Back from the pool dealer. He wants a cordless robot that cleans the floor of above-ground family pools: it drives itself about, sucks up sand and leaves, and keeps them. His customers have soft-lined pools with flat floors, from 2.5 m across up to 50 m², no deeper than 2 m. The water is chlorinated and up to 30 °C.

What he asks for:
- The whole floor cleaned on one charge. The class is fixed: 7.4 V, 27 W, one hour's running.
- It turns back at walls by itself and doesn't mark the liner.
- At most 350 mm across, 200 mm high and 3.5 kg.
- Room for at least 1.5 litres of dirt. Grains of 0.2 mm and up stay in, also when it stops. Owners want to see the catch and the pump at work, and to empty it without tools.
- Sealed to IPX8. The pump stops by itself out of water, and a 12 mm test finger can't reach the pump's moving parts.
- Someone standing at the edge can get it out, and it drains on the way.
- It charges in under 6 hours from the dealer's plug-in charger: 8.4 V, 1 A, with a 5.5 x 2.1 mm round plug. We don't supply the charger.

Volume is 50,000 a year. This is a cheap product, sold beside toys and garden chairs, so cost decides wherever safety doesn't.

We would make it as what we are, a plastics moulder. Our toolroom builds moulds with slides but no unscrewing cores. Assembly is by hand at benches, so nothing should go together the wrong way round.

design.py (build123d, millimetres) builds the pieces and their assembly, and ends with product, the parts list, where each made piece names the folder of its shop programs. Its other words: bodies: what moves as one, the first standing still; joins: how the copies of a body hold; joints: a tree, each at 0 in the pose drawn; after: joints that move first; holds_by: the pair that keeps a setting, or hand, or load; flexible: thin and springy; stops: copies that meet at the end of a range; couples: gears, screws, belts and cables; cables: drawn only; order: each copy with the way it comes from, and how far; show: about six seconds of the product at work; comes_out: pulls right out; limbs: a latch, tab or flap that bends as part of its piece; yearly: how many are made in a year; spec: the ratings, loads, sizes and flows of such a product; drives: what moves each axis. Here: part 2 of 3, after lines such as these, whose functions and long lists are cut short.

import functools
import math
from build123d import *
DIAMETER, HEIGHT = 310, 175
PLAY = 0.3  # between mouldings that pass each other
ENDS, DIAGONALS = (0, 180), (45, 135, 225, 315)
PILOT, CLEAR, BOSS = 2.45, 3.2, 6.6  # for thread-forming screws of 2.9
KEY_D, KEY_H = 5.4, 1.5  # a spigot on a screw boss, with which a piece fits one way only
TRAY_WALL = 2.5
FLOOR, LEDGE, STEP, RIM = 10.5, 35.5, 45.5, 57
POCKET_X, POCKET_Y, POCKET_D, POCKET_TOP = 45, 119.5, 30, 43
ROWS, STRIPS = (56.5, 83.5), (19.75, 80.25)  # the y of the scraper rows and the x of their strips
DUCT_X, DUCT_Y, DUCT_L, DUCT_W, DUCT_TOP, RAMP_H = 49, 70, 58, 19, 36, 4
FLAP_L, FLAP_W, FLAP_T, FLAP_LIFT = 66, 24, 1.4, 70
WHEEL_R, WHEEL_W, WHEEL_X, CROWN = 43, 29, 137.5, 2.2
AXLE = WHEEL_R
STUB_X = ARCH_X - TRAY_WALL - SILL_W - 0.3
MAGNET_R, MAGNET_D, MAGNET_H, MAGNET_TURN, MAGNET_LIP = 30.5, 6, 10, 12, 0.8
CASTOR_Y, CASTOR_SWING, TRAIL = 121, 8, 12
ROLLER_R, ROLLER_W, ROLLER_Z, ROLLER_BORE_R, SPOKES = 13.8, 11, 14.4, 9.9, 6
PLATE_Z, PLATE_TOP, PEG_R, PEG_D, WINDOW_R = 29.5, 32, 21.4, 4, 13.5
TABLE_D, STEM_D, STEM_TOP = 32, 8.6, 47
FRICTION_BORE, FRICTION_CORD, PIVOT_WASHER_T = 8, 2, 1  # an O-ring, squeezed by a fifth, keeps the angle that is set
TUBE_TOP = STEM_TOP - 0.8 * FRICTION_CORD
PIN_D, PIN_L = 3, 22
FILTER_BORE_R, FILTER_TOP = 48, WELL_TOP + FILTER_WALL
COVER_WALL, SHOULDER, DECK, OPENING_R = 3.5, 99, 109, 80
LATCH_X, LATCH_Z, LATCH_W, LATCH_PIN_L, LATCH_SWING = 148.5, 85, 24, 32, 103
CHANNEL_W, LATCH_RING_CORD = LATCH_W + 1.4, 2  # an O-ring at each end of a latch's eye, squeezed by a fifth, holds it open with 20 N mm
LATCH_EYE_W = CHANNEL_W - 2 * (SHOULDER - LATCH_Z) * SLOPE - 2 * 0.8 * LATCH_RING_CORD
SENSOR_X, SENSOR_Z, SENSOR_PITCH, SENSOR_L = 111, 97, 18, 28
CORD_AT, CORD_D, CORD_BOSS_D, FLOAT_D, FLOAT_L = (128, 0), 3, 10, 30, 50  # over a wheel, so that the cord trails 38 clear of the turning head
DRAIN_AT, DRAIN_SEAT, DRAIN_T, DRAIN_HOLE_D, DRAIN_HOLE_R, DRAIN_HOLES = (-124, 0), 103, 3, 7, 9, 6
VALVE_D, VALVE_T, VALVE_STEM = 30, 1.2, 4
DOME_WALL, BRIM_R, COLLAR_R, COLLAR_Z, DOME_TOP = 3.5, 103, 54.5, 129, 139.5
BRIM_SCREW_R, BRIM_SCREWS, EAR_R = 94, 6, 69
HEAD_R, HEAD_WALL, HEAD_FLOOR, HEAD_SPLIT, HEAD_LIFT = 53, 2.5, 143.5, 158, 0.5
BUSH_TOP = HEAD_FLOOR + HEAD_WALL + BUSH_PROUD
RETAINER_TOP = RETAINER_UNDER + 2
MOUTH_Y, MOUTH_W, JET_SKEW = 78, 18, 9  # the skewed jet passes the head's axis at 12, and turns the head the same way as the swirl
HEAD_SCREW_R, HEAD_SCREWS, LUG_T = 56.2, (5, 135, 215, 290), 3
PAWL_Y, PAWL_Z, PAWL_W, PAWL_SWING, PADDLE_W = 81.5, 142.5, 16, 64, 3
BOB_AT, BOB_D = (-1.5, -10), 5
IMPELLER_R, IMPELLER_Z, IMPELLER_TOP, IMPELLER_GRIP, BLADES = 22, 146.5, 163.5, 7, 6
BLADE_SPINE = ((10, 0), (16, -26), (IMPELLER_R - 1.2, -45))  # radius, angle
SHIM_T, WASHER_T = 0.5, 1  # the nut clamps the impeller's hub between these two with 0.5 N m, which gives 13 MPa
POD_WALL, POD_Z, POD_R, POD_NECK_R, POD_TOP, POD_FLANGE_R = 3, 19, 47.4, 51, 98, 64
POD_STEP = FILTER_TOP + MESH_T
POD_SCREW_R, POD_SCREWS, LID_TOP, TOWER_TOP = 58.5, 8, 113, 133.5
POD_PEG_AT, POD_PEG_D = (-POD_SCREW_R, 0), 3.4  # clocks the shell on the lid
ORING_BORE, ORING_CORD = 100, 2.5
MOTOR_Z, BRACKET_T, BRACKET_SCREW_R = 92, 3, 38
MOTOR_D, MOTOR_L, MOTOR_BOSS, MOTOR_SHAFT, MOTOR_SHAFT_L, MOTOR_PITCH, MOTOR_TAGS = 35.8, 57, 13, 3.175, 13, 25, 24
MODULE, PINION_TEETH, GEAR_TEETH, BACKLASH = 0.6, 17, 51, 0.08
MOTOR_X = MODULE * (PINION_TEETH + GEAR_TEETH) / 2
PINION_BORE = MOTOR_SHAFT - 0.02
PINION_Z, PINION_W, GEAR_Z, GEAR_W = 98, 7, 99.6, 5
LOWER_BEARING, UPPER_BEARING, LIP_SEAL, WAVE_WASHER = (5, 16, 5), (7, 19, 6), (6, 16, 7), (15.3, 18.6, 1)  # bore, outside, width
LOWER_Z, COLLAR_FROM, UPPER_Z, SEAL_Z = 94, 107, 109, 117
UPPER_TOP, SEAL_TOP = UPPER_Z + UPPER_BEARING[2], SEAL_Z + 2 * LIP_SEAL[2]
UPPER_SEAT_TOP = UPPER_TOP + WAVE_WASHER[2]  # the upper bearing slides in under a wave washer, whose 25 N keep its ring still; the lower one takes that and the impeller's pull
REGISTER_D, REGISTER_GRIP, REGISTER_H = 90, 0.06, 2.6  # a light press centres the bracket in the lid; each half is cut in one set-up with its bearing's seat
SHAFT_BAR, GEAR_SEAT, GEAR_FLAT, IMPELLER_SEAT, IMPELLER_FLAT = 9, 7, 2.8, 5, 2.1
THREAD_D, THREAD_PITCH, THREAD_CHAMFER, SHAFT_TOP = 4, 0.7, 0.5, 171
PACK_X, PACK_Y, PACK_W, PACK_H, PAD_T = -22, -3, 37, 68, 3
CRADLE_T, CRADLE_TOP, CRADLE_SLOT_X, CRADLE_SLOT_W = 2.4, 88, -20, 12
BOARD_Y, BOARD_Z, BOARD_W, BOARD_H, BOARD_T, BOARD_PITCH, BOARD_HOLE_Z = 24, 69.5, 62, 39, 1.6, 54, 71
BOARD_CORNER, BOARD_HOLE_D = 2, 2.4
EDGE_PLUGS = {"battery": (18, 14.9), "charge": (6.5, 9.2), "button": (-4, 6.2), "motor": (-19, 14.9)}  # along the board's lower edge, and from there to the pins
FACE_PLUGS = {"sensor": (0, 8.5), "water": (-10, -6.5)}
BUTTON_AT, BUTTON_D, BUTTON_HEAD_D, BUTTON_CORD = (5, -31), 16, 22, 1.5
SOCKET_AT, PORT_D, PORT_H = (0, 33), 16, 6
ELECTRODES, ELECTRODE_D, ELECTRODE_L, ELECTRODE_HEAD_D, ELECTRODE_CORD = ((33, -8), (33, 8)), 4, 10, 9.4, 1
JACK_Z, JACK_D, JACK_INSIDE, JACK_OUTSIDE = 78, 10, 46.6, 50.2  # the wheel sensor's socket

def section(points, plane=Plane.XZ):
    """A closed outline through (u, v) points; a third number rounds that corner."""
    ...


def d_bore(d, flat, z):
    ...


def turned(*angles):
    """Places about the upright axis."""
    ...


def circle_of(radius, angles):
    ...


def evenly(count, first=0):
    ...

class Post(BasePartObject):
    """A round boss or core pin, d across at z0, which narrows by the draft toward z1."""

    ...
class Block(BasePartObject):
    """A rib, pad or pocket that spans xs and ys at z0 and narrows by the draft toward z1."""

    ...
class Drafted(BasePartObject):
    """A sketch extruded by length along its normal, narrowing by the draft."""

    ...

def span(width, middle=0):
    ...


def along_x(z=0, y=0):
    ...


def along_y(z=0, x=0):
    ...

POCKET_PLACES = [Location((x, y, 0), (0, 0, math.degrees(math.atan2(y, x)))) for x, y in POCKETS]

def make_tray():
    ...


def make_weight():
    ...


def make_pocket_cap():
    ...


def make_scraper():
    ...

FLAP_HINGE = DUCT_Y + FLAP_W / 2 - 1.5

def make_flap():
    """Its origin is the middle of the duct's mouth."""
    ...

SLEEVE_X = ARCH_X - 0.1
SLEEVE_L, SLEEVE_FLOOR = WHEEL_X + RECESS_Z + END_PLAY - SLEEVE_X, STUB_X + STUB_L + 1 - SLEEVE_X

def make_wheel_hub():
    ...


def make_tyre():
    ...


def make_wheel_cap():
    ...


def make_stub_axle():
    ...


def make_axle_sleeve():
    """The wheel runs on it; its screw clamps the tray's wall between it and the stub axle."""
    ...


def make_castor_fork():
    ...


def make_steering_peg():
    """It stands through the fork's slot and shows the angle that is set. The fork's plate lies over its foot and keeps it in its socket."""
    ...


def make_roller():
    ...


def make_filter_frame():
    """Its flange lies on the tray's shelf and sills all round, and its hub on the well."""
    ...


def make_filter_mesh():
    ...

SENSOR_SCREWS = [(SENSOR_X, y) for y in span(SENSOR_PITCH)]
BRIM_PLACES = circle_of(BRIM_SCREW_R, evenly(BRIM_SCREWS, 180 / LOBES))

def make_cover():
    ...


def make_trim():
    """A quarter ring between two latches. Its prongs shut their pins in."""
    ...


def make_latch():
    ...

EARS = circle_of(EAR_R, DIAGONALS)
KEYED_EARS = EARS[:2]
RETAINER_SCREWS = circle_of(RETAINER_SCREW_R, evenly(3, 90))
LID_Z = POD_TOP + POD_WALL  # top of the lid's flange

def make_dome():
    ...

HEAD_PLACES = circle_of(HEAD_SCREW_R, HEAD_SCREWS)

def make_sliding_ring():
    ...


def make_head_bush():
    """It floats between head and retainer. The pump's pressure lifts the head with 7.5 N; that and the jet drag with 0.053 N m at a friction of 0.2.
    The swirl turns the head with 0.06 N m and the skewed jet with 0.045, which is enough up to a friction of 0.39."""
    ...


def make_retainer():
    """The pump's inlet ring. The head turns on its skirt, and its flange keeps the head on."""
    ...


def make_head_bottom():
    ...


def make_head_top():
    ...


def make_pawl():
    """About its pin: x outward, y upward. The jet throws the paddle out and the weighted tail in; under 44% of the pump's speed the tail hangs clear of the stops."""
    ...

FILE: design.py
def make_impeller():
    """It turns anticlockwise, seen from above. Its blades sweep back to 33 degrees, and take 0.06 N m at 2100 rpm and 75 litres a minute."""
    disc = IMPELLER_TOP - 2
    spine = [circle_of(r, [a])[0] for r, a in BLADE_SPINE]
    with BuildSketch(Plane.XY.offset(disc)) as blade:
        SlotArc(Edge.make_three_point_arc(*spine), 2)
    with BuildPart() as impeller:
        Post(2 * IMPELLER_R, disc, IMPELLER_TOP)
        Post(10.6, disc, IMPELLER_Z, draft=2)
        with turned(*evenly(BLADES)):
            Drafted(blade.sketch, RETAINER_TOP + 0.8 - disc, draft=1)
        extrude(d_bore(IMPELLER_SEAT + 0.1, IMPELLER_FLAT + 0.05, IMPELLER_Z), IMPELLER_GRIP, mode=Mode.SUBTRACT)
        Drafted(d_bore(IMPELLER_SEAT + 0.3, IMPELLER_FLAT + 0.15, IMPELLER_TOP), IMPELLER_Z + IMPELLER_GRIP - IMPELLER_TOP, mode=Mode.SUBTRACT)
    return impeller.part


# ---------------------------------------------------------------- pod and pump drive

POD_PLACES = circle_of(POD_SCREW_R, evenly(POD_SCREWS, 180 / POD_SCREWS))
BRACKET_PLACES = circle_of(BRACKET_SCREW_R, DIAGONALS)
MOTOR_PLACES = [(MOTOR_X, y) for y in span(MOTOR_PITCH)]
POD_FLOOR, BRACKET_TOP, POD_BORE_R = POD_Z + POD_WALL, MOTOR_Z + BRACKET_T, POD_NECK_R - POD_WALL
ORING_R, ORING_DEEP = (ORING_BORE + ORING_CORD) / 2, 0.8 * ORING_CORD


def cradle_plan(outset):
    """Round the battery on three sides, and on through the pod's wall on the fourth."""
    with BuildSketch(Plane.XY.offset(POD_FLOOR)) as plan:
        with Locations((PACK_X - PACK_W / 2, PACK_Y)):
            RectangleRounded(2 * (PACK_W + outset), PACK_W + 2 * outset, PACK_W / 4 + outset)
    return plan.sketch


@functools.cache
def make_pod_shell():
    w, flange, cut = POD_WALL, POD_TOP - 4, Mode.SUBTRACT
    with BuildPart() as cradle:  # it holds the cells to their top and screens them from the motor: after an hour in water of 28 C they are at about 46 C
        Drafted(cradle_plan(PLAY + CRADLE_T), CRADLE_TOP - POD_FLOOR, draft=0.5)
        Drafted(cradle_plan(PLAY), CRADLE_TOP - POD_FLOOR, draft=-0.5, mode=cut)
        Block(span(CRADLE_SLOT_W, CRADLE_SLOT_X), (PACK_Y, BOARD_Y), CRADLE_TOP, POD_FLOOR + 8, mode=cut)  # for the leads
        for y in span(PACK_W / 2, PACK_Y):
            Block((-POD_NECK_R, PACK_X - PACK_W / 2 - PLAY), span(2.4, y), POD_FLOOR, POD_STEP + w, draft=0.5)
        revolve(section([(0, POD_Z), (POD_R - w / 2, POD_Z), (POD_R - w / 2, POD_STEP + w / 2), (POD_NECK_R - w / 2, POD_STEP + w / 2), (POD_NECK_R - w / 2, POD_TOP), (0, POD_TOP)]), Axis.Z, mode=Mode.INTERSECT)
    with BuildPart() as shell:
        revolve(section([(0, POD_Z), (POD_R - 0.6, POD_Z, 3), (POD_R, POD_STEP), (POD_NECK_R - 0.5, POD_STEP), (POD_NECK_R, flange), (POD_FLANGE_R - 0.1, flange), (POD_FLANGE_R, POD_TOP),
                         (ORING_R + 1.7, POD_TOP), (ORING_R + 1.6, POD_TOP - ORING_DEEP), (ORING_R - 1.6, POD_TOP - ORING_DEEP), (ORING_R - 1.7, POD_TOP), (POD_BORE_R + 0.4, POD_TOP), (POD_BORE_R, POD_TOP - 0.6),
                         (POD_BORE_R - 0.5, POD_STEP + w), (POD_R - w, POD_STEP + w), (POD_R - w - 0.6, POD_FLOOR, 0.6), (0, POD_FLOOR)]), Axis.Z)
        add(cradle.part)
        with Locations(*POD_PLACES):  # screwed from the tray's side, so that the shell comes off alone
            Post(CLEAR, flange, POD_TOP, draft=0, mode=cut)
            Post(BOSS - 0.4, flange, POD_TOP - LUG_T, draft=0, mode=cut)
        with Locations(POD_PEG_AT):
            Post(POD_PEG_D + 0.4, flange, POD_TOP, mode=cut)
        with Locations(BUTTON_AT):  # panel button M16
            Post(BUTTON_D + 0.2, POD_Z, POD_FLOOR, draft=0, mode=cut)
            Post(BUTTON_D + 2.6 * BUTTON_CORD, POD_Z, POD_Z + 0.8 * BUTTON_CORD, draft=0, mode=cut)
        with Locations(SOCKET_AT):
            Post(PORT_D + 4.4, POD_Z + 1, POD_Z - PORT_H)
            Post(PORT_D, POD_Z - PORT_H, POD_Z, mode=cut)
            Post(12.2, POD_Z, POD_FLOOR, draft=0, mode=cut)  # DC socket 5.5 x 2.1, M12
        with Locations(*ELECTRODES):  # each flange bears on 37 mm2 round its O-ring
            Post(ELECTRODE_D + 0.1, POD_Z, POD_FLOOR, draft=0, mode=cut)
            Post(ELECTRODE_D + 2.4 * ELECTRODE_CORD, POD_Z, POD_Z + 0.8 * ELECTRODE_CORD, draft=0, mode=cut)
        Block(span(JACK_D + 6), (JACK_INSIDE, POD_BORE_R + 1), POD_STEP + 1, JACK_Z + 8, draft=0)  # flats for the sensor's socket, M10
        with Locations(along_y(JACK_Z)):
            Post(JACK_D + 0.2, JACK_INSIDE, POD_NECK_R, draft=0, mode=cut)
            Post(JACK_D + 4.5, JACK_OUTSIDE, POD_NECK_R + 1, draft=0, mode=cut)
    return shell.part


@functools.cache
def make_pod_lid():
    """Seals, wave washer and bearing go into the tower from inside; its roof keeps silt off the outer seal. The seals' seat is 16 H8, to DIN 3760."""
    w, cut, roof = POD_WALL, Mode.SUBTRACT, LID_TOP - POD_WALL
    spigot, register, bearing, seal, hole, seat = POD_BORE_R - 0.25, REGISTER_D / 2, UPPER_SEAT / 2, SEAL_SEAT / 2, LIP_SEAL[0] / 2 + 0.5, UPPER_SEAT_TOP
    with BuildPart() as lid:
        revolve(section([(register, POD_TOP), (register, BRACKET_TOP + 0.4), (register + 0.4, BRACKET_TOP), (spigot - 0.5, BRACKET_TOP), (spigot, BRACKET_TOP + 0.8), (spigot, POD_TOP), (POD_FLANGE_R, POD_TOP), (POD_FLANGE_R - 0.1, LID_Z), (spigot, LID_Z, 1), (spigot - 0.3, LID_TOP, 4),
                         (bearing + 2.6, LID_TOP, 1), (bearing + 2.4, SEAL_Z), (seal + 2.4, TOWER_TOP, 2), (hole, TOWER_TOP), (hole, SEAL_TOP), (seal, SEAL_TOP), (seal, SEAL_Z), (seal + 0.3, seat),
                         (bearing, seat), (bearing, UPPER_Z + 0.4), (bearing + 0.4, UPPER_Z), (bearing + 2.5, UPPER_Z), (bearing + 2.6, roof), (spigot - w - 0.3, roof, 1), (spigot - w, POD_TOP)]), Axis.Z)
        with BuildSketch(Plane.XY.offset(POD_TOP)):
            with PolarLocations(EAR_R - 5, 4, DIAGONALS[0]):
                SlotCenterToCenter(10, 10)
        extrude(amount=w)
        with Locations(*BRACKET_PLACES):
            Post(BOSS + 0.3, roof, BRACKET_TOP)
            Post(PILOT, BRACKET_TOP, roof, mode=cut)
        with Locations(BRACKET_PLACES[0]):
            Post(KEY_D, BRACKET_TOP, BRACKET_TOP - KEY_H)
            Post(PILOT, BRACKET_TOP - KEY_H, BRACKET_TOP, draft=0, mode=cut)
        with Locations(POD_PEG_AT):
            Post(POD_PEG_D, POD_TOP, POD_TOP - 3.5, draft=3)
        with Locations(*POD_PLACES):
            Post(BOSS + 0.4, LID_Z, POD_TOP + 10)
            Post(PILOT, POD_TOP, POD_TOP + 8, mode=cut)
        with Locations(*EARS):
            Post(CLEAR, POD_TOP, LID_Z, draft=0, mode=cut)
        with Locations(*KEYED_EARS):
            Post(KEY_D + PLAY, LID_Z, LID_Z - KEY_H, mode=cut)
    return lid.part


@functools.cache
def make_motor_bracket():
    cut, inner, seat = Mode.SUBTRACT, (REGISTER_D + REGISTER_GRIP) / 2, LOWER_SEAT / 2
    rim, top, ring = POD_BORE_R - 0.8, LOWER_Z + LOWER_BEARING[2], BRACKET_TOP + REGISTER_H
    with BuildPart() as bracket:
        revolve(section([(seat - 2, MOTOR_Z), (rim, MOTOR_Z), (rim, BRACKET_TOP), (inner, BRACKET_TOP), (inner, ring - 0.6), (inner - 0.6, ring), (inner - 2, ring), (inner - 2.1, BRACKET_TOP),
                         (seat + 2.5, BRACKET_TOP), (seat + 2.4, top), (seat + 0.4, top), (seat, top - 0.4), (seat, LOWER_Z), (seat - 2, LOWER_Z)]), Axis.Z)
        with turned(90, 180, 270):
            Block((seat + 1, inner - 1), span(2), BRACKET_TOP - 1, BRACKET_TOP + 2.5)
        for x in span(BOARD_PITCH):  # legs for the board
            Block(span(5.4, x), (BOARD_Y - 5.2, BOARD_Y + 0.3), MOTOR_Z, BOARD_HOLE_Z - 3.5)
            Block(span(6, x), (BOARD_Y, BOARD_Y + 1), MOTOR_Z, BOARD_HOLE_Z - 4, draft=0, mode=cut)
            with Locations(along_y(BOARD_HOLE_Z, x)):
                Cylinder(0.9, 2 * BOARD_Y + 2, mode=cut)
        with Locations((MOTOR_X, 0)):  # face of a 550 motor: pilot 13, two M3 at 25
            Post(MOTOR_BOSS + 0.1, MOTOR_Z, BRACKET_TOP, draft=0, mode=cut)
        with Locations(*MOTOR_PLACES, *BRACKET_PLACES):
            Post(CLEAR, MOTOR_Z, BRACKET_TOP, draft=0, mode=cut)
        with Locations(BRACKET_PLACES[0]):
            Post(KEY_D + PLAY, BRACKET_TOP, BRACKET_TOP - KEY_H, mode=cut)
    return bracket.part


def gear_plan(teeth, z):
    """Involute teeth of 20 degrees; a tooth lies on +x."""
    pitch = MODULE * teeth / 2
    base, root, tip = pitch * math.cos(math.radians(20)), pitch - 1.25 * MODULE, pitch + MODULE
    roll = lambda r: math.tan(math.acos(base / r)) - math.acos(base / r)
    half = lambda r: math.degrees((math.pi * MODULE / 2 - BACKLASH) / (2 * pitch) + roll(pitch) - roll(max(r, base)))
    at = lambda r, a: circle_of(r, [a])[0]
    with BuildSketch(Plane.XY.offset(z)) as plan:
        with BuildLine():
            for a in evenly(teeth):
                ThreePointArc(*[at(r, a - half(r)) for r in (root, pitch, tip)])
                Line(at(tip, a - half(tip)), at(tip, a + half(tip)))
                ThreePointArc(*[at(r, a + half(r)) for r in (tip, pitch, root)])
                Line(at(root, a + half(root)), at(root, a + 360 / teeth - half(root)))
        make_face()
    return plan.sketch


def make_pinion():
    with BuildPart() as pinion:
        extrude(gear_plan(PINION_TEETH, 0), PINION_W)
        Post(PINION_BORE, 0, PINION_W, draft=0, mode=Mode.SUBTRACT)
    return pinion.part


def make_gear_wheel():
    rim = MODULE * GEAR_TEETH / 2 - 3
    with BuildPart() as wheel:
        extrude(gear_plan(GEAR_TEETH, GEAR_Z), GEAR_W)
        Post(2 * rim, GEAR_Z + GEAR_W, GEAR_Z + 2.2, mode=Mode.SUBTRACT)
        Post(GEAR_SEAT + 4.6, GEAR_Z + 2, COLLAR_FROM)
        extrude(d_bore(GEAR_SEAT - 0.09, GEAR_FLAT, GEAR_Z), COLLAR_FROM - GEAR_Z, mode=Mode.SUBTRACT)
    return wheel.part


GEAR_SEAT_Z, SHAFT_CHAMFER, TRACK_CHAMFER = LOWER_Z + LOWER_BEARING[2], 0.3, 0.2
LOWER_JOURNAL, UPPER_JOURNAL = LOWER_BEARING[0] + 0.006, UPPER_BEARING[0] + 0.006
LOWER_SEAT = LOWER_BEARING[1] - 0.06  # 0.04 of this press is left at 70 C
UPPER_SEAT, SEAL_SEAT, SEAL_TRACK = UPPER_BEARING[1] + 0.01, LIP_SEAL[1] + 0.01, LIP_SEAL[0]
SHOULDER_Z, RELIEF_Z, RELIEF_D, RELIEF_W = IMPELLER_Z - SHIM_T, IMPELLER_TOP - 0.1, 3, 1.5  # a nut that is overtightened stops on the step under the relief
THREAD_Z = RELIEF_Z + RELIEF_W
SHAFT_STEPS = [(LOWER_JOURNAL, LOWER_Z), (GEAR_SEAT, GEAR_SEAT_Z), (SHAFT_BAR, COLLAR_FROM), (UPPER_JOURNAL, UPPER_Z), (SEAL_TRACK, UPPER_TOP),
               (IMPELLER_SEAT, SHOULDER_Z), (RELIEF_D, RELIEF_Z), (THREAD_D, THREAD_Z)]  # diameter, from


def make_shaft():
    """The seals' track is hard chromed, and thinner than the bore of the bearing that passes it. The gear's seat is knurled; the knurl is not drawn."""
    c = SHAFT_CHAMFER
    with BuildPart() as shaft:
        for (d, start), end in zip(SHAFT_STEPS, [z for _, z in SHAFT_STEPS[1:]] + [SHAFT_TOP]):
            Post(d, start, end, draft=0)
        for d, z, size in ((LOWER_JOURNAL, LOWER_Z, c), (GEAR_SEAT, GEAR_SEAT_Z, c), (UPPER_JOURNAL, UPPER_TOP, c), (SEAL_TRACK, SHOULDER_Z, TRACK_CHAMFER), (THREAD_D, SHAFT_TOP, THREAD_CHAMFER)):  # lead-ins
            chamfer(shaft.edges().filter_by(GeomType.CIRCLE).filter_by(lambda e: abs(e.radius - d / 2) < 0.001 and abs(e.arc_center.Z - z) < 0.001), size)
        Block((GEAR_FLAT, SHAFT_BAR), span(SHAFT_BAR), GEAR_SEAT_Z, COLLAR_FROM, draft=0, mode=Mode.SUBTRACT)
        Block((IMPELLER_FLAT, SHAFT_BAR), span(SHAFT_BAR), SHOULDER_Z, THREAD_Z, draft=0, mode=Mode.SUBTRACT)
    return shaft.part


def make_board():
    with BuildPart() as board:
        with BuildSketch():
            RectangleRounded(BOARD_W, BOARD_H, BOARD_CORNER)
            with Locations((0, BOARD_HOLE_Z - BOARD_Z)), GridLocations(BOARD_PITCH, 0, 2, 1):
                Circle(BOARD_HOLE_D / 2, mode=Mode.SUBTRACT)
        extrude(amount=BOARD_T)
    return board.part


def make_battery_pad():
    with BuildPart() as pad:
        with BuildSketch():
            RectangleRounded(PACK_W - 9, PACK_W - 9, 5)
        extrude(amount=PAD_T)
    return pad.part


def make_port_cap():
    """A plug with a pull tab; z points into the pod."""
    with BuildPart() as cap:
        with BuildSketch():
            Circle(PORT_D / 2 + 2.2)
            with Locations((PORT_D / 2 + 2, 0)):
                SlotOverall(12, 8)
        extrude(amount=-1.8)
        revolve(section([(PORT_D / 2 - 2.2, 0), (PORT_D / 2 + 0.25, 0), (PORT_D / 2 + 0.25, 3), (PORT_D / 2 - 0.5, 3.8), (PORT_D / 2 - 2.1, 3.8)]), Axis.Z)
    return cap.part


# ---------------------------------------------------------------- bought parts

def make_screw(d, length):
    """Pan head with a cross recess; the shank points to -z."""
    head, high = 1.9 * d, 0.8 * d
    with BuildPart() as screw:
        revolve(section([(0, high), (head / 2, high, 0.5 * high), (head / 2, 0), (d / 2, 0), (d / 2, 0.5 * d - length), (0.25 * d, -length), (0, -length)]), Axis.Z)
        with turned(0, 90):
            Block(span(d), span(0.2 * d), high, 0.4 * high, draft=0, mode=Mode.SUBTRACT)
    return screw.part


def make_electrode():
    """A flanged button head screw; the shank points to -z."""
    d, flange = ELECTRODE_D, ELECTRODE_HEAD_D / 2
    with BuildPart() as screw:
        revolve(section([(0, 2.2), (2, 2.2, 2), (3.5, 0.8), (flange, 0.8, 0.4), (flange, 0), (d / 2, 0), (d / 2, 0.4 - ELECTRODE_L), (d / 2 - 0.4, -ELECTRODE_L), (0, -ELECTRODE_L)]), Axis.Z)
        with BuildSketch(Plane.XY.offset(2.2)):
            RegularPolygon(1.25, 6, major_radius=False)
        extrude(amount=-1.5, mode=Mode.SUBTRACT)
    return screw.part


def make_ring(bore, outside, width):
    with BuildPart() as ring:
        Post(outside, 0, width, draft=0)
        Post(bore, 0, width, draft=0, mode=Mode.SUBTRACT)
    return ring.part


def make_bearing_ring(size, inner):
    bore, outside, width = size
    middle = bore + 0.32 * (outside - bore)
    return make_ring(bore, middle, width) if inner else make_ring(middle + 0.1, outside, width)


def make_nut(d, flats, high):
    with BuildPart() as nut:
        with BuildSketch():
            RegularPolygon(flats / 2, 6, major_radius=False)
            Circle(d / 2, mode=Mode.SUBTRACT)
        extrude(amount=high)
    return nut.part


def make_pin(d, length):
    """A grooved pin is drawn without the three ridges on its middle."""
    with BuildPart() as pin:
        Post(d, 0, length, draft=0)
        chamfer(pin.edges().filter_by(GeomType.CIRCLE), min(0.3, length / 15))
    return pin.part


def make_oring(bore, cord):
    with BuildPart() as ring:
        Torus((bore + cord) / 2, cord / 2)
    return ring.part


def make_wave_washer():
    """Three waves, at its working height; it is 1.9 high when free."""
    bore, outside, high, sheet = *WAVE_WASHER, 0.25
    rims = [Edge.make_spline([(*circle_of(d / 2, [a])[0], (high - sheet) * (1 + math.cos(math.radians(3 * a))) / 2) for a in evenly(36)], periodic=True) for d in (bore, outside)]
    with BuildPart() as washer:
        extrude(Face.make_surface_from_curves(*rims), sheet, dir=(0, 0, 1))
    return washer.part


def make_drain_valve():
    """An umbrella on z = 0, with a barbed stem. The pump's suction holds it shut; the water's weight opens it in the air."""
    r, stem = VALVE_D / 2, VALVE_STEM / 2
    with BuildPart() as valve:
        revolve(section([(0, VALVE_T + 1), (stem + 2, VALVE_T + 1, 10), (r, VALVE_T / 2), (r, 0), (stem, 0), (stem, -DRAIN_T), (stem + 0.7, -DRAIN_T), (stem + 0.7, -DRAIN_T - 0.8), (stem - 0.8, -DRAIN_T - 4), (0, -DRAIN_T - 4)]), Axis.Z)
    return valve.part


def make_lip_seal():
    r, h, w = LIP_SEAL[0] / 2, (LIP_SEAL[1] - LIP_SEAL[0]) / 2, LIP_SEAL[2]
    case = [(0.93, 0), (1, 0.1), (1, 0.9), (0.93, 1), (0.76, 1), (0.72, 0.95), (0.72, 0.28)]
    lip = [(0.3, 0.28), (0.25, 0.42), (0.3, 0.56), (0.3, 0.76), (0.36, 0.8), (0.36, 0.88), (0.3, 0.95), (0.23, 0.95), (0, 0.72), (0.205, 0.28), (0.22, 0)]
    with BuildPart() as seal:
        revolve(section([(r + a * h, b * w) for a, b in case] + [(r + a * w, b * w) for a, b in lip]), Axis.Z)
    return seal.part


def make_motor():
    """Its face lies on z = 0."""
    with BuildPart() as motor:
        Post(MOTOR_D, 0, 7 - MOTOR_L, draft=0)
        fillet(motor.faces().sort_by(Axis.Z)[-1].edges(), 0.9)
        Post(MOTOR_D - 1, 7 - MOTOR_L, -MOTOR_L, draft=0)  # brush cap
        Post(MOTOR_BOSS, -MOTOR_L - 3, 4.5, draft=0)  # bearing bosses
        Post(MOTOR_SHAFT + 0.04, 4.5, -5.5, draft=0, mode=Mode.SUBTRACT)
        for side in (-1, 1):
            Block(span(3.6), span(0.4, side * MOTOR_TAGS / 2), -MOTOR_L, -MOTOR_L - 6, draft=0)
            Block(span(4, side * MOTOR_D / 2), span(12), -6, -18, draft=0, mode=Mode.SUBTRACT)  # vents
            with Locations((0, side * MOTOR_PITCH / 2)):
                Post(3, 0, -4, draft=0, mode=Mode.SUBTRACT)
    return motor.part


def make_motor_shaft():
    with BuildPart() as shaft:
        Post(MOTOR_SHAFT, -5.4, MOTOR_SHAFT_L, draft=0)
        chamfer(shaft.edges().group_by(Axis.Z)[-1], 0.2)
    return shaft.part


def make_battery():
    """Four 18650 cells and their protection board in a shrunk sleeve."""
    with BuildPart() as pack:
        with BuildSketch():
            with GridLocations(PACK_W / 2, PACK_W / 2, 2, 2):
                Circle(PACK_W / 4)
            RectangleRounded(PACK_W - 2, PACK_W - 2, PACK_W / 4)
        extrude(amount=PACK_H)
    return pack.part


BUTTON_DEPTH, BUTTON_TAG_L, BUTTON_TAGS = 26, 7, ((-4, 0), (4, 0), (0, -4), (0, 4))
SOCKET_DEPTH, SOCKET_TAG_L, SOCKET_TAGS = 14, 4.5, ((0, 0), (0, -4))


def make_button_body():
    with BuildPart() as body:
        Post(BUTTON_HEAD_D, 0, 2, draft=0)
        chamfer(body.edges().sort_by(Axis.Z)[-1], 0.8)
        Post(BUTTON_D, 0, -15, draft=0)
        Post(14, 0, -BUTTON_DEPTH, draft=0)
        with Locations(*BUTTON_TAGS):
            Block(span(0.5), span(2.8), -BUTTON_DEPTH, -BUTTON_DEPTH - BUTTON_TAG_L, draft=0)
        Post(14.4, 2, 1.75, draft=0, mode=Mode.SUBTRACT)  # light ring
        Post(12.2, 2, -3.1, draft=0, mode=Mode.SUBTRACT)
    return body.part


def make_button():
    with BuildPart() as button:
        Post(12, -0.5, 2.3, draft=0)
        fillet(button.edges().sort_by(Axis.Z)[-1], 0.25)
    return button.part


def make_socket():
    with BuildPart() as socket:
        Post(13.8, 0, 2, draft=0)
        Post(12, 0, -SOCKET_DEPTH, draft=0)
        Post(6.3, 2, -8, draft=0, mode=Mode.SUBTRACT)
        Post(2, -8, 1, draft=0)
        with Locations(*SOCKET_TAGS):
            Block(span(2.2), span(0.4), -SOCKET_DEPTH, -SOCKET_DEPTH - SOCKET_TAG_L, draft=0)
    return socket.part


JACK_THREAD, JACK_FLANGE, PLUG_D, PLUG_REACH, PLUG_BEND, PLUG_ARM = 8, 3, 8, 5, 15, 18


def make_sensor_socket():
    """Its flange lies on z = 0; the plug on its lead passes the wall's hole and the nut."""
    with BuildPart() as socket:
        Post(JACK_D + 4, 0, JACK_FLANGE, draft=0)
        chamfer(socket.edges().sort_by(Axis.Z)[-1], 0.4)
        Post(JACK_D, 0, -JACK_THREAD, draft=0)
        Post(PLUG_D, JACK_FLANGE, JACK_FLANGE - PLUG_REACH - 1, draft=0, mode=Mode.SUBTRACT)
    return socket.part


def make_sensor_plug():
    """Its threaded ring ends on z = 0, and the lead leaves along +x."""
    with BuildPart() as plug:
        Post(PLUG_D, 0, -PLUG_REACH, draft=0)
        Post(PLUG_D + 3, 0, 7, draft=0)
        Post(PLUG_D + 1, 7, PLUG_BEND + 4.5, draft=0)
        fillet(plug.edges().sort_by(Axis.Z)[-1], 3)
        with Locations(along_x(PLUG_BEND)):
            Post(7, 0, PLUG_ARM, draft=3)
    return plug.part


TAG_T, TAG_EYE = 0.3, 12.2


def make_solder_tag():
    with BuildPart() as tag:
        with BuildSketch():
            Circle(3.5)
            with Locations((7, 0)):
                SlotOverall(14, 3.5)
            with Locations((TAG_EYE, 0)):
                Circle(0.8, mode=Mode.SUBTRACT)
            Circle(2.15, mode=Mode.SUBTRACT)
        extrude(amount=TAG_T)
    return tag.part


def make_wheel_sensor():
    """A potted reed switch on a flange; it hangs from z = 0."""
    with BuildPart() as sensor:
        with BuildSketch():
            SlotCenterToCenter(SENSOR_PITCH, 8, rotation=90)
            with GridLocations(0, SENSOR_PITCH, 1, 2):
                Circle(CLEAR / 2, mode=Mode.SUBTRACT)
        extrude(amount=-2)
        Post(7.6, 0, -SENSOR_L, draft=0)
    return sensor.part


def make_float():
    with BuildPart() as ball:
        Cylinder(FLOAT_D / 2, FLOAT_L)
        fillet(ball.edges().filter_by(GeomType.CIRCLE), FLOAT_D / 2 - 4)
        Cylinder(CORD_D / 2, FLOAT_L, mode=Mode.SUBTRACT)
    return ball.part


# ---------------------------------------------------------------- places

ON_BACK = Location((0, 0, HEIGHT), (180, 0, 0))
DOWNWARD = Rot(180, 0, 0)
HALVES = [ON_BACK * Rot(0, 0, a) for a in ENDS]
CORNERS = [ON_BACK * Rot(0, 0, a) * Pos(LATCH_X, 0, LATCH_Z) * Rot(90, 0, 0) for a in DIAGONALS]
AXLES = [half * along_x(AXLE) for half in HALVES]
WHEELS = [axle * Pos(0, 0, WHEEL_X) * Rot(0, 0, -MAGNET_TURN) for axle in AXLES]
CASTORS = [half * Pos(0, CASTOR_Y) for half in HALVES]

FLAPS = [half * Pos(DUCT_X, DUCT_Y, DUCT_TOP) for half in HALVES]
HEAD = ON_BACK * Rot(0, 0, JET_SKEW)
PAWL = HEAD * Plane((0, PAWL_Y, PAWL_Z), x_dir=(0, 1, 0), z_dir=(1, 0, 0)).location * Rot(0, 0, -PAWL_SWING)
BOARD = ON_BACK * Plane((0, BOARD_Y, BOARD_Z), x_dir=(-1, 0, 0), z_dir=(0, 1, 0)).location
JACK = ON_BACK * along_y(JACK_Z)
FLOAT_AT = (115, 55, HEIGHT - FLOAT_D / 2)


def up(x, y, z):
    return ON_BACK * Pos(x, y, z)


def down(x, y, z):
    return up(x, y, z) * DOWNWARD


def point(place, *local):
    return [round(v, 3) for v in (place * Pos(*local or (0, 0, 0))).position]


def way(place, *local):
    return [round(b - a, 3) for a, b in zip(point(place), point(place, *local))]


if __name__ == "__main__":
    screw, weight, pocket_cap, scraper, flap = make_screw(2.9, 9.5), make_weight(), make_pocket_cap(), make_scraper(), make_flap()
    wheel_cap, stub_axle, axle_sleeve, axle_screw, magnet = make_wheel_cap(), make_stub_axle(), make_axle_sleeve(), make_screw(3.5, 13), make_pin(MAGNET_D, MAGNET_H)
    roller, short_pin, pivot_washer = make_roller(), make_pin(PIN_D, PIN_L), make_ring(3.2, 12, PIVOT_WASHER_T)
    trim, latch, latch_pin, lip_seal = make_trim(), make_latch(), make_pin(PIN_D, LATCH_PIN_L), make_lip_seal()
    motor_screw, board_screw, electrode = make_screw(3, 6), make_screw(2.2, 6.5), make_electrode()
    electrode_seal, solder_tag, electrode_nut = make_oring(ELECTRODE_D, ELECTRODE_CORD), make_solder_tag(), make_nut(ELECTRODE_D, 7, 5)
    friction_ring, latch_ring, steering_peg = make_oring(FRICTION_BORE, FRICTION_CORD), make_oring(PIN_D, LATCH_RING_CORD), make_steering_peg()
    assembly = Compound(children=[
        ON_BACK * make_cover(),  # Cover-1
        ON_BACK * make_tray(),  # Tray-1
        *[ON_BACK * place * Pos(0, 0, FLOOR + TRAY_WALL) * weight for place in POCKET_PLACES],  # Weight
        *[ON_BACK * place * Pos(0, 0, POCKET_TOP) * pocket_cap for place in POCKET_PLACES],  # Pocket cap
        *[half * Pos(x, y) * scraper for half in HALVES for y in ROWS for x in STRIPS],  # Scraper strip
        *[place * flap for place in FLAPS],  # Inlet flap
        *[wheel * make_wheel_hub() for wheel in WHEELS],  # Wheel hub
        *[wheel * make_tyre() for wheel in WHEELS],  # Tyre
        *[wheel * Pos(0, 0, WHEEL_W / 2) * wheel_cap for wheel in WHEELS],  # Wheel cap
        *[wheel * Pos(MAGNET_R, 0, MAGNET_LIP - WHEEL_W / 2) * magnet for wheel in WHEELS],  # Wheel magnet
        *[axle * Pos(0, 0, STUB_X) * stub_axle for axle in AXLES],  # Stub axle
        *[axle * Pos(0, 0, SLEEVE_X) * axle_sleeve for axle in AXLES],  # Axle sleeve
        *[axle * Pos(0, 0, SLEEVE_X + SLEEVE_FLOOR + 2.5) * axle_screw for axle in AXLES],  # Axle screw
        *[castor * make_castor_fork() for castor in CASTORS],  # Castor fork
        *[castor * Pos(0, -PEG_R) * steering_peg for castor in CASTORS],  # Steering peg
        *[castor * along_x(ROLLER_Z, TRAIL) * roller for castor in CASTORS],  # Roller
        *[castor * along_x(ROLLER_Z, TRAIL) * Pos(0, 0, -PIN_L / 2) * short_pin for castor in CASTORS],  # Roller pin
        *[castor * Pos(0, 0, (TUBE_TOP + STEM_TOP) / 2) * friction_ring for castor in CASTORS],  # Friction ring
        *[castor * Pos(0, 0, STEM_TOP) * pivot_washer for castor in CASTORS],  # Pivot washer
        *[castor * Pos(0, 0, STEM_TOP + PIVOT_WASHER_T) * screw for castor in CASTORS],  # Pivot screw
        ON_BACK * make_filter_frame(),  # Filter frame-1
        up(0, 0, FILTER_TOP) * make_filter_mesh(),  # Filter mesh-1
        *[ON_BACK * Rot(0, 0, a) * trim for a in evenly(4)],  # Trim
        *[corner * latch for corner in CORNERS],  # Latch
        *[corner * Pos(0, 0, -LATCH_PIN_L / 2) * latch_pin for corner in CORNERS],  # Latch pin
        *[corner * Pos(0, 0, z) * latch_ring for corner in CORNERS for z in span(LATCH_EYE_W + 0.8 * LATCH_RING_CORD)],  # Latch ring
        up(*DRAIN_AT, DRAIN_SEAT) * make_drain_valve(),  # Drain valve-1
        up(SENSOR_X, 0, SENSOR_Z) * make_wheel_sensor(),  # Wheel sensor-1
        *[down(x, y, SENSOR_Z - 2) * screw for x, y in SENSOR_SCREWS],  # Sensor screw
        ON_BACK * make_dome(),  # Dome-1
        *[down(x, y, DECK - COVER_WALL) * screw for x, y in BRIM_PLACES],  # Dome screw
        up(0, 0, DOME_TOP) * make_sliding_ring(),  # Sliding ring-1
        ON_BACK * make_retainer(),  # Retainer-1
        *[down(x, y, DOME_TOP - DOME_WALL) * screw for x, y in RETAINER_SCREWS],  # Retainer screw
        HEAD * make_head_bottom(),  # Head bottom-1
        up(0, 0, BUSH_TOP) * make_head_bush(),  # Head bush-1
        HEAD * make_head_top(),  # Head top-1
        *[HEAD * Pos(x, y, HEAD_SPLIT + LUG_T) * screw for x, y in HEAD_PLACES],  # Head screw
        PAWL * make_pawl(),  # Pawl-1
        PAWL * Pos(0, 0, -PIN_L / 2) * short_pin,  # Pawl pin-1
        PAWL * Pos(*BOB_AT, -PAWL_W / 2) * make_pin(BOB_D, PAWL_W),  # Pawl weight-1
        ON_BACK * make_impeller(),  # Impeller-1
        up(0, 0, SHOULDER_Z) * make_ring(IMPELLER_SEAT + 0.05, 10, SHIM_T),  # Impeller shim-1
        up(0, 0, IMPELLER_TOP) * make_ring(4.3, 12, WASHER_T),  # Impeller washer-1
        up(0, 0, IMPELLER_TOP + WASHER_T) * make_nut(THREAD_D, 7, 5),  # Impeller nut-1
        ON_BACK * make_shaft(),  # Pump shaft-1
        ON_BACK * make_gear_wheel(),  # Gear wheel-1
        up(0, 0, LOWER_Z) * make_bearing_ring(LOWER_BEARING, True),  # Lower bearing inner-1
        up(0, 0, LOWER_Z) * make_bearing_ring(LOWER_BEARING, False),  # Lower bearing outer-1
        up(0, 0, UPPER_Z) * make_bearing_ring(UPPER_BEARING, True),  # Upper bearing inner-1
        up(0, 0, UPPER_Z) * make_bearing_ring(UPPER_BEARING, False),  # Upper bearing outer-1
        up(0, 0, UPPER_TOP) * make_wave_washer(),  # Wave washer-1
        *[up(0, 0, SEAL_Z + k * LIP_SEAL[2]) * lip_seal for k in range(2)],  # Lip seal
        ON_BACK * make_pod_lid(),  # Pod lid-1
        ON_BACK * make_pod_shell(),  # Pod shell-1
        up(0, 0, POD_TOP - ORING_DEEP / 2) * make_oring(ORING_BORE, ORING_CORD),  # Pod seal-1
        *[down(x, y, POD_TOP - LUG_T) * screw for x, y in POD_PLACES],  # Pod screw
        *[down(x, y, POD_TOP) * screw for x, y in EARS],  # Ear screw
        ON_BACK * make_motor_bracket(),  # Motor bracket-1
        *[down(x, y, MOTOR_Z) * screw for x, y in BRACKET_PLACES],  # Bracket screw
        up(MOTOR_X, 0, MOTOR_Z) * make_motor(),  # Motor-1
        up(MOTOR_X, 0, MOTOR_Z) * make_motor_shaft(),  # Motor shaft-1
        up(MOTOR_X, 0, PINION_Z) * make_pinion(),  # Pinion-1
        *[up(x, y, BRACKET_TOP) * motor_screw for x, y in MOTOR_PLACES],  # Motor screw
        up(PACK_X, PACK_Y, POD_FLOOR) * make_battery(),  # Battery-1
        up(PACK_X, PACK_Y, MOTOR_Z - PAD_T) * make_battery_pad(),  # Battery pad-1
        BOARD * make_board(),  # Control board-1
        *[BOARD * Pos(x, BOARD_HOLE_Z - BOARD_Z, BOARD_T) * board_screw for x in span(BOARD_PITCH)],  # Board screw
        down(*BUTTON_AT, POD_Z) * make_button_body(),  # Button body-1
        down(*BUTTON_AT, POD_Z) * make_button(),  # Button-1
        up(*BUTTON_AT, POD_Z + 0.4 * BUTTON_CORD) * make_oring(BUTTON_D, BUTTON_CORD),  # Button seal-1
        up(*BUTTON_AT, POD_FLOOR) * make_nut(BUTTON_D, 18, 3),  # Button nut-1
        down(*SOCKET_AT, POD_Z) * make_socket(),  # Charging socket-1
        up(*SOCKET_AT, POD_FLOOR) * make_nut(12, 14, 4),  # Socket nut-1
        up(*SOCKET_AT, POD_Z - PORT_H) * make_port_cap(),  # Port cap-1
        *[down(x, y, POD_Z) * electrode for x, y in ELECTRODES],  # Water electrode
        *[up(x, y, POD_Z + 0.4 * ELECTRODE_CORD) * electrode_seal for x, y in ELECTRODES],  # Electrode seal
        *[up(x, y, POD_FLOOR) * Rot(0, 0, 180) * solder_tag for x, y in ELECTRODES],  # Solder tag
        *[up(x, y, POD_FLOOR + TAG_T) * electrode_nut for x, y in ELECTRODES],  # Electrode nut
        JACK * Pos(0, 0, JACK_OUTSIDE) * make_sensor_socket(),  # Sensor socket-1
        JACK * Pos(0, 0, JACK_INSIDE - 2.5) * make_nut(JACK_D, 12, 2.5),  # Sensor socket nut-1
        JACK * Pos(0, 0, JACK_OUTSIDE + JACK_FLANGE) * make_sensor_plug(),  # Sensor plug-1
        up(*FLOAT_AT) * along_y() * make_float(),  # Cord float-1
    ])


# ---------------------------------------------------------------- product

PALE, GREY, BLUE, WHITE = "#e8eaee plastic", "#b4bfcf plastic", "#4fb8e6 plastic", "#f4f4f1 plastic"
MOTOR = "brushed DC pump motor 550, 7.4 V 27 W, 7400 rpm"
BUTTON = "sealed panel push button 16 mm with a 22 mm head, latching, push 7 N, 3 A, lit 5 V, IP68"
SOCKET = "sealed DC barrel socket, panel 5.5 x 2.1, M12, 24 V 2 A, with its gasket, IP68"
SENSOR_SOCKET = "sealed nylon panel socket M10, 2 pins, keyed, 2 A, with its O-ring and lead, IP68"
ABOVE, BELOW = way(ON_BACK, 0, 0, 1), way(ON_BACK, 0, 0, -1)


def made(folder, material, finish, **more):
    return {"folder": folder, "material": material, "finish": finish, **more}


def stainless(name):
    return {"bought": name, "material": "stainless steel 316", "finish": "stainless steel"}


def thread(male, d, pitch, start, end, x=0, y=0):
    return {"male": male, "d": d, "pitch": pitch, "from": [x, y, start], "to": [x, y, end]}


def copies(name, count):
    return [f"{name}-{k + 1}" for k in range(count)]


def latch_rings(k):
    return [f"Latch ring-{2 * k - 1}", f"Latch ring-{2 * k}"]


def hinge(name, on, moves, place, *at, **more):
    return {"name": name, "type": "hinge", "on": on, "moves": moves, "at": point(place, *at), "axis": way(place, 0, 0, 1), **more}


def put(names, side=None, travel=None, **more):
    return {"put": [names] if isinstance(names, str) else names, **({"from": side, "travel": travel} if side else {}), **more}


def lead(d, finish, *points):
    """A wire on the housing through these points; it leaves each along the line of its neighbours."""
    turns = [Vector(points[min(k + 1, len(points) - 1)]) - Vector(points[max(k - 1, 0)]) for k in range(len(points))]
    return {"d": d, "finish": finish, "through": [["housing", point(ON_BACK, *p), way(ON_BACK, *t.normalized())] for p, t in zip(points, turns)]}


def edge_plug(name, pin):
    """The last two points of a wire that enters a plug on the board's lower edge, pin mm beside its middle."""
    (middle, depth), y, z = EDGE_PLUGS[name], BOARD_Y + BOARD_T + 3, BOARD_Z - BOARD_H / 2
    return (-middle - pin, y, z - 4), (-middle - pin, y, z + depth - 2)


def face_plug(name, pin):
    x, z = FACE_PLUGS[name]
    return (-x - pin, BOARD_Y + 11, BOARD_Z + z), (-x - pin, BOARD_Y + 5, BOARD_Z + z)


SIDES, FORE_AFT = ("right", "left"), ("front", "rear")
MOTOR_TAG_Z, BUTTON_TAG_Z, SOCKET_TAG_Z = MOTOR_Z - MOTOR_L - 5, POD_Z + BUTTON_DEPTH + BUTTON_TAG_L - 1, POD_Z + SOCKET_DEPTH + SOCKET_TAG_L - 1
PLUG_Y = JACK_OUTSIDE + JACK_FLANGE + PLUG_BEND
RED, BLACK, YELLOW = "red plastic", "black plastic", "yellow plastic"

product = {
    "name": "Cordless pool cleaner, 27 W",
    "yearly": 50000,
    "pieces": {
        "Tray": made("tray", "PC", "clear"),
        "Weight": made("weight", "sintered steel", "#c3cbdc paint"),
        "Pocket cap": made("pocket_cap", "PC", "clear"),
        "Scraper strip": made("scraper_strip", "TPE", "#a9b1bf plastic"),
        "Inlet flap": made("inlet_flap", "TPE", "#9a9fad plastic"),
        "Wheel hub": made("wheel_hub", "ASA", PALE),
        "Tyre": made("tyre", "TPE", BLUE),
        "Wheel cap": made("wheel_cap", "ASA", PALE),
        "Stub axle": made("stub_axle", "acetal (POM)", WHITE),
        "Axle sleeve": made("axle_sleeve", "acetal (POM)", WHITE),
        "Castor fork": made("castor_fork", "acetal (POM)", GREY),
        "Steering peg": made("steering_peg", "acetal (POM)", GREY),
        "Roller": made("roller", "acetal (POM)", GREY),
        "Filter frame": made("filter_frame", "PP", WHITE),
        "Filter mesh": made("filter_mesh", "fabric", "white"),  # nylon, 180 microns
        "Cover": made("cover", "ASA", PALE),
        "Trim": made("trim", "ASA", BLUE),
        "Latch": made("latch", "acetal (POM)", PALE),
        "Dome": made("dome", "PC", "clear"),
        "Sliding ring": made("sliding_ring", "acetal (POM)", WHITE),
        "Retainer": made("retainer", "acetal (POM)", WHITE),
        "Head bottom": made("head_bottom", "PC", "clear"),
        "Head bush": made("head_bush", "PTFE", WHITE),
        "Head top": made("head_top", "PC", "clear"),
        "Pawl": made("pawl", "acetal (POM)", GREY),
        "Impeller": made("impeller", "PP-GF30", BLUE),
        "Pump shaft": made("pump_shaft", "stainless steel 316", "stainless steel", threads=[thread(True, THREAD_D, THREAD_PITCH, THREAD_Z, SHAFT_TOP)]),
        "Gear wheel": made("gear_wheel", "acetal (POM)", WHITE),
        "Pinion": made("pinion", "sintered steel", "steel"),
        "Pod lid": made("pod_lid", "ABS", BLUE),
        "Pod shell": made("pod_shell", "ABS", WHITE),
        "Motor bracket": made("motor_bracket", "PBT-GF30", "black plastic"),
        "Battery pad": made("battery_pad", "foam", "black foam"),
        "Control board": made("control_board", "FR4", "green"),
        "Port cap": made("port_cap", "silicone", PALE),
        **{f"{name} screw": stainless("TAPPING 2.9x9.5") for name in ("Pivot", "Sensor", "Dome", "Retainer", "Head", "Pod", "Ear", "Bracket")},
        "Axle screw": stainless("TAPPING 3.5x13"),
        "Board screw": stainless("TAPPING 2.2x6.5"),
        "Motor screw": stainless("ISO7045 M3x6"),  # with a locking patch
        "Water electrode": {**stainless("flanged button head screw ISO 7380-2, M4 x 10"), "threads": [thread(True, ELECTRODE_D, 0.7, 0, -ELECTRODE_L)]},
        "Electrode nut": stainless("ISO10511 M4"),
        "Impeller nut": stainless("ISO10511 M4"),
        "Impeller washer": stainless("penny washer 4.3 x 12 x 1"),
        "Impeller shim": stainless("shim ring 5 x 10 x 0.5, stainless, DIN 988"),
        "Wave washer": {"bought": "wave spring washer for bearing 626, 18.6 x 15.3 x 0.25, 25 N", "material": "spring steel", "finish": "bright steel", "grams": 0.172, "flexible": True},
        "Pivot washer": stainless("penny washer 3.2 x 12 x 1"),
        "Roller pin": stainless("centre-grooved pin ISO 8742, 3 x 22"),
        "Pawl pin": stainless("centre-grooved pin ISO 8742, 3 x 22"),
        "Pawl weight": stainless("centre-grooved pin ISO 8742, 5 x 16"),
        "Latch pin": stainless("ISO2338 3x32"),
        "Wheel magnet": {"bought": f"MAGNET {MAGNET_D}x{MAGNET_H}", "finish": "nickel"},
        "Lower bearing inner": {"bought": "BEARING 625"},
        "Lower bearing outer": {"bought": "BEARING 625"},
        "Upper bearing inner": {"bought": "BEARING 607"},
        "Upper bearing outer": {"bought": "BEARING 607"},
        "Lip seal": {"bought": "rotary shaft seal 6 x 16 x 7, type A, nbr, with a stainless spring", "material": "rubber NBR", "finish": "black rubber", "grams": 2.7},  # both are packed with silicone grease
        "Pod seal": {"bought": "ORING 100x2.5", "material": "rubber EPDM"},
        "Friction ring": {"bought": "ORING 8x2", "material": "rubber EPDM"},
        "Latch ring": {"bought": "ORING 3x2", "material": "rubber EPDM"},
        "Button seal": {"bought": "ORING 16x1.5", "material": "rubber EPDM"},
        "Electrode seal": {"bought": "ORING 4x1", "material": "rubber EPDM"},
        "Drain valve": {"bought": "silicone umbrella valve 30 mm, for a 4 mm hole in a 3 mm wall", "material": "silicone", "finish": PALE, "grams": 1.2},
        "Motor": {"bought": MOTOR, "material": "steel", "finish": "zinc steel", "grams": 220, "threads": [thread(False, 3, 0.5, 0, -4, y=y) for y in span(MOTOR_PITCH)]},
        "Motor shaft": {"bought": MOTOR, "material": "steel", "finish": "steel", "grams": 1.1},
        "Battery": {"bought": "lithium-ion battery pack 2S2P 18650, 7.4 V 4000 mAh, with protection board and thermistor", "material": "PVC", "finish": "blue plastic", "grams": 200},
        "Button body": {"bought": BUTTON, "material": "stainless steel 316", "finish": "stainless steel", "grams": 15.5, "threads": [thread(True, BUTTON_D, 1, 0, -15)]},
        "Button": {"bought": BUTTON, "material": "stainless steel 316", "finish": "stainless steel", "grams": 2.3},
        "Button nut": {"bought": BUTTON, "material": "brass", "finish": "nickel", "grams": 2.4, "threads": [thread(False, BUTTON_D, 1, 0, 3)]},
        "Charging socket": {"bought": SOCKET, "material": "PA6-GF30", "finish": "black plastic", "grams": 2.4, "threads": [thread(True, 12, 1, 0, -SOCKET_DEPTH)]},
        "Socket nut": {"bought": SOCKET, "material": "brass", "finish": "nickel", "grams": 2, "threads": [thread(False, 12, 1, 0, 4)]},
        "Sensor socket": {"bought": SENSOR_SOCKET, "material": "PA6-GF30", "finish": "black plastic", "grams": 2,
                          "threads": [thread(True, JACK_D, 0.75, 0, -JACK_THREAD), thread(False, PLUG_D, 1, JACK_FLANGE, JACK_FLANGE - PLUG_REACH - 1)]},
        "Sensor socket nut": {"bought": SENSOR_SOCKET, "material": "brass", "finish": "nickel", "grams": 1, "threads": [thread(False, JACK_D, 0.75, 0, 2.5)]},
        "Sensor plug": {"bought": "sealed angled plug M8, 2 pins, keyed, 2 A, moulded on the sensor's lead, IP68", "material": "PVC", "finish": "black plastic", "grams": 3, "threads": [thread(True, PLUG_D, 1, 0, -PLUG_REACH)]},
        "Solder tag": {"bought": "solder tag M4, straight", "material": "brass", "finish": "tin", "grams": 0.15},
        "Wheel sensor": {"bought": "potted reed sensor with flange and lead, 10 to 15 AT, 10 mA, IP68", "material": "PA6-GF30", "finish": WHITE, "grams": 6},
        "Cord float": {"bought": "cord float 30 x 50, EVA", "material": "foam", "finish": BLUE, "grams": 5},
    },
    "bodies": {
        "housing": ["Cover-1"],
        "tray": ["Tray-1", "Filter frame-1", "Filter mesh-1", *copies("Weight", 4), *copies("Pocket cap", 4), *copies("Scraper strip", 8), *copies("Inlet flap", 2),
                 *copies("Stub axle", 2), *copies("Axle sleeve", 2), *copies("Axle screw", 2), *copies("Steering peg", 2)],
        **{f"{side} wheel": [f"{name}-{k}" for name in ("Wheel hub", "Tyre", "Wheel cap", "Wheel magnet")] for k, side in enumerate(SIDES, 1)},
        **{f"{end} castor": [f"{name}-{k}" for name in ("Castor fork", "Friction ring", "Pivot washer", "Pivot screw")] for k, end in enumerate(FORE_AFT, 1)},
        **{f"{end} roller": [f"Roller-{k}", f"Roller pin-{k}"] for k, end in enumerate(FORE_AFT, 1)},
        **{f"latch {k}": [f"Latch-{k}", *latch_rings(k)] for k in range(1, 5)},
        "head": ["Head bottom-1", "Head top-1", "Head bush-1", *copies("Head screw", 4)],
        "pawl": ["Pawl-1", "Pawl weight-1", "Pawl pin-1"],
        "impeller": ["Pump shaft-1", "Impeller-1", "Impeller shim-1", "Impeller washer-1", "Impeller nut-1", "Gear wheel-1", "Lower bearing inner-1", "Upper bearing inner-1"],
        "rotor": ["Motor shaft-1", "Pinion-1"],
        "button": ["Button-1"],
        "port cap": ["Port cap-1"],
    },
    "joins": [
        *[[cap, "Tray-1", "weld"] for cap in copies("Pocket cap", 4)],
        *[[soft, "Tray-1", "snap"] for soft in copies("Scraper strip", 8) + copies("Inlet flap", 2)],
        *[[f"{a}-{k}", f"{b}-{k}", how] for k in (1, 2) for a, b, how in (("Tyre", "Wheel hub", "overmould"), ("Wheel cap", "Wheel hub", "snap"), ("Wheel magnet", "Tyre", "snap"), ("Roller pin", "Roller", "press"))],
        *[[trim, "Cover-1", "weld"] for trim in copies("Trim", 4)],
        ["Drain valve-1", "Cover-1", "snap"],
        *[[seal, "Pod lid-1", "press"] for seal in copies("Lip seal", 2)],
        ["Filter frame-1", "Filter mesh-1", "overmould"],
        ["Pawl pin-1", "Pawl-1", "press"], ["Pawl weight-1", "Pawl-1", "press"],
        ["Gear wheel-1", "Pump shaft-1", "press"], ["Pinion-1", "Motor shaft-1", "press"],
        ["Lower bearing inner-1", "Pump shaft-1", "press"], ["Upper bearing inner-1", "Pump shaft-1", "press"],
        ["Lower bearing outer-1", "Motor bracket-1", "press"], ["Motor bracket-1", "Pod lid-1", "press"],
        ["Battery pad-1", "Motor bracket-1", "glue"],
    ],
    "joints": [
        hinge("impeller", "housing", "impeller", ON_BACK, 0, 0, UPPER_Z),
        hinge("rotor", "housing", "rotor", ON_BACK, MOTOR_X, 0, MOTOR_Z),
        hinge("jet head", "housing", "head", ON_BACK, 0, 0, HEAD_FLOOR, after={"pawl": PAWL_SWING}),
        hinge("pawl", "head", "pawl", PAWL, range=[0, PAWL_SWING], holds_by="load"),
        *[hinge(f"latch {k}", "housing", f"latch {k}", corner, range=[0, LATCH_SWING], holds_by=[f"Latch-{k}", "Tray-1"]) for k, corner in enumerate(CORNERS, 1)],
        {"name": "tray", "type": "slide", "on": "housing", "moves": "tray", "at": point(ON_BACK, 0, 0, RIM), "axis": BELOW, "range": [0, 90], "comes_out": True, "holds_by": "hand",
         "after": {f"latch {k}": LATCH_SWING for k in range(1, 5)}},
        *[hinge(f"{side} wheel", "tray", f"{side} wheel", wheel) for side, wheel in zip(SIDES, WHEELS)],
        *[hinge(f"{end} castor", "tray", f"{end} castor", castor, 0, 0, LEDGE, range=[-CASTOR_SWING, CASTOR_SWING], holds_by=[f"Friction ring-{k}", "Tray-1"])
          for k, (end, castor) in enumerate(zip(FORE_AFT, CASTORS), 1)],  # set by hand: straight, or up to the slot's end, which steers an arc of 0.95 m for the smallest pools
        *[hinge(f"{end} roller", f"{end} castor", f"{end} roller", castor * along_x(ROLLER_Z, TRAIL)) for end, castor in zip(FORE_AFT, CASTORS)],
        {"name": "button", "type": "slide", "on": "housing", "moves": "button", "at": point(ON_BACK, *BUTTON_AT, POD_Z - 2), "axis": ABOVE, "range": [0, 2.5]},
        {"name": "port cap", "type": "slide", "on": "housing", "moves": "port cap", "at": point(ON_BACK, *SOCKET_AT, POD_Z - PORT_H), "axis": BELOW, "range": [0, 20], "comes_out": True, "holds_by": ["Port cap-1", "Pod shell-1"]},
    ],
    "limbs": [{"name": f"{end} flap", "of": f"Inlet flap-{k}", "box": [[-FLAP_L, -FLAP_W, -1], [FLAP_L, FLAP_HINGE - DUCT_Y, 5]],
               "at": point(place, 0, FLAP_HINGE - DUCT_Y, 0.4), "axis": way(place, -1, 0, 0), "range": [0, FLAP_LIFT]} for k, (end, place) in enumerate(zip(FORE_AFT, FLAPS), 1)],
    "stops": [
        *[{"joint": f"{end} castor", "at": at, "between": [f"Castor fork-{k}", f"Steering peg-{k}"]} for k, end in enumerate(FORE_AFT, 1) for at in (-CASTOR_SWING, CASTOR_SWING)],
        *[{"joint": f"latch {k}", "at": LATCH_SWING, "between": [f"Latch-{k}", "Cover-1"]} for k in range(1, 5)],
        *[{"joint": "pawl", "at": at, "between": ["Pawl-1", "Head bottom-1"]} for at in (0, PAWL_SWING)],
    ],
    "couples": [{"follows": "rotor", "drive": "impeller", "ratio": -GEAR_TEETH / PINION_TEETH, "between": ["Pinion-1", "Gear wheel-1"]}],
    # 27 W at 70% give 0.029 N m at 6300 rpm, and after the gears 0.078 N m at 2100 rpm: 0.016 for the seals, the rest for 75 litres a minute, whose jet pushes with 3.7 N.
    # To reverse, the pump pauses, so that the pawl falls, and ramps up again over 2.5 s: the pawl rises after the head has left its fin, and before it reaches the opposite one.
    "drives": [{"joint": "impeller", "by": ["Motor-1", "Motor shaft-1"], "rated": 0.078, "peak": 0.16, "speed": 12600, "brake": False}],
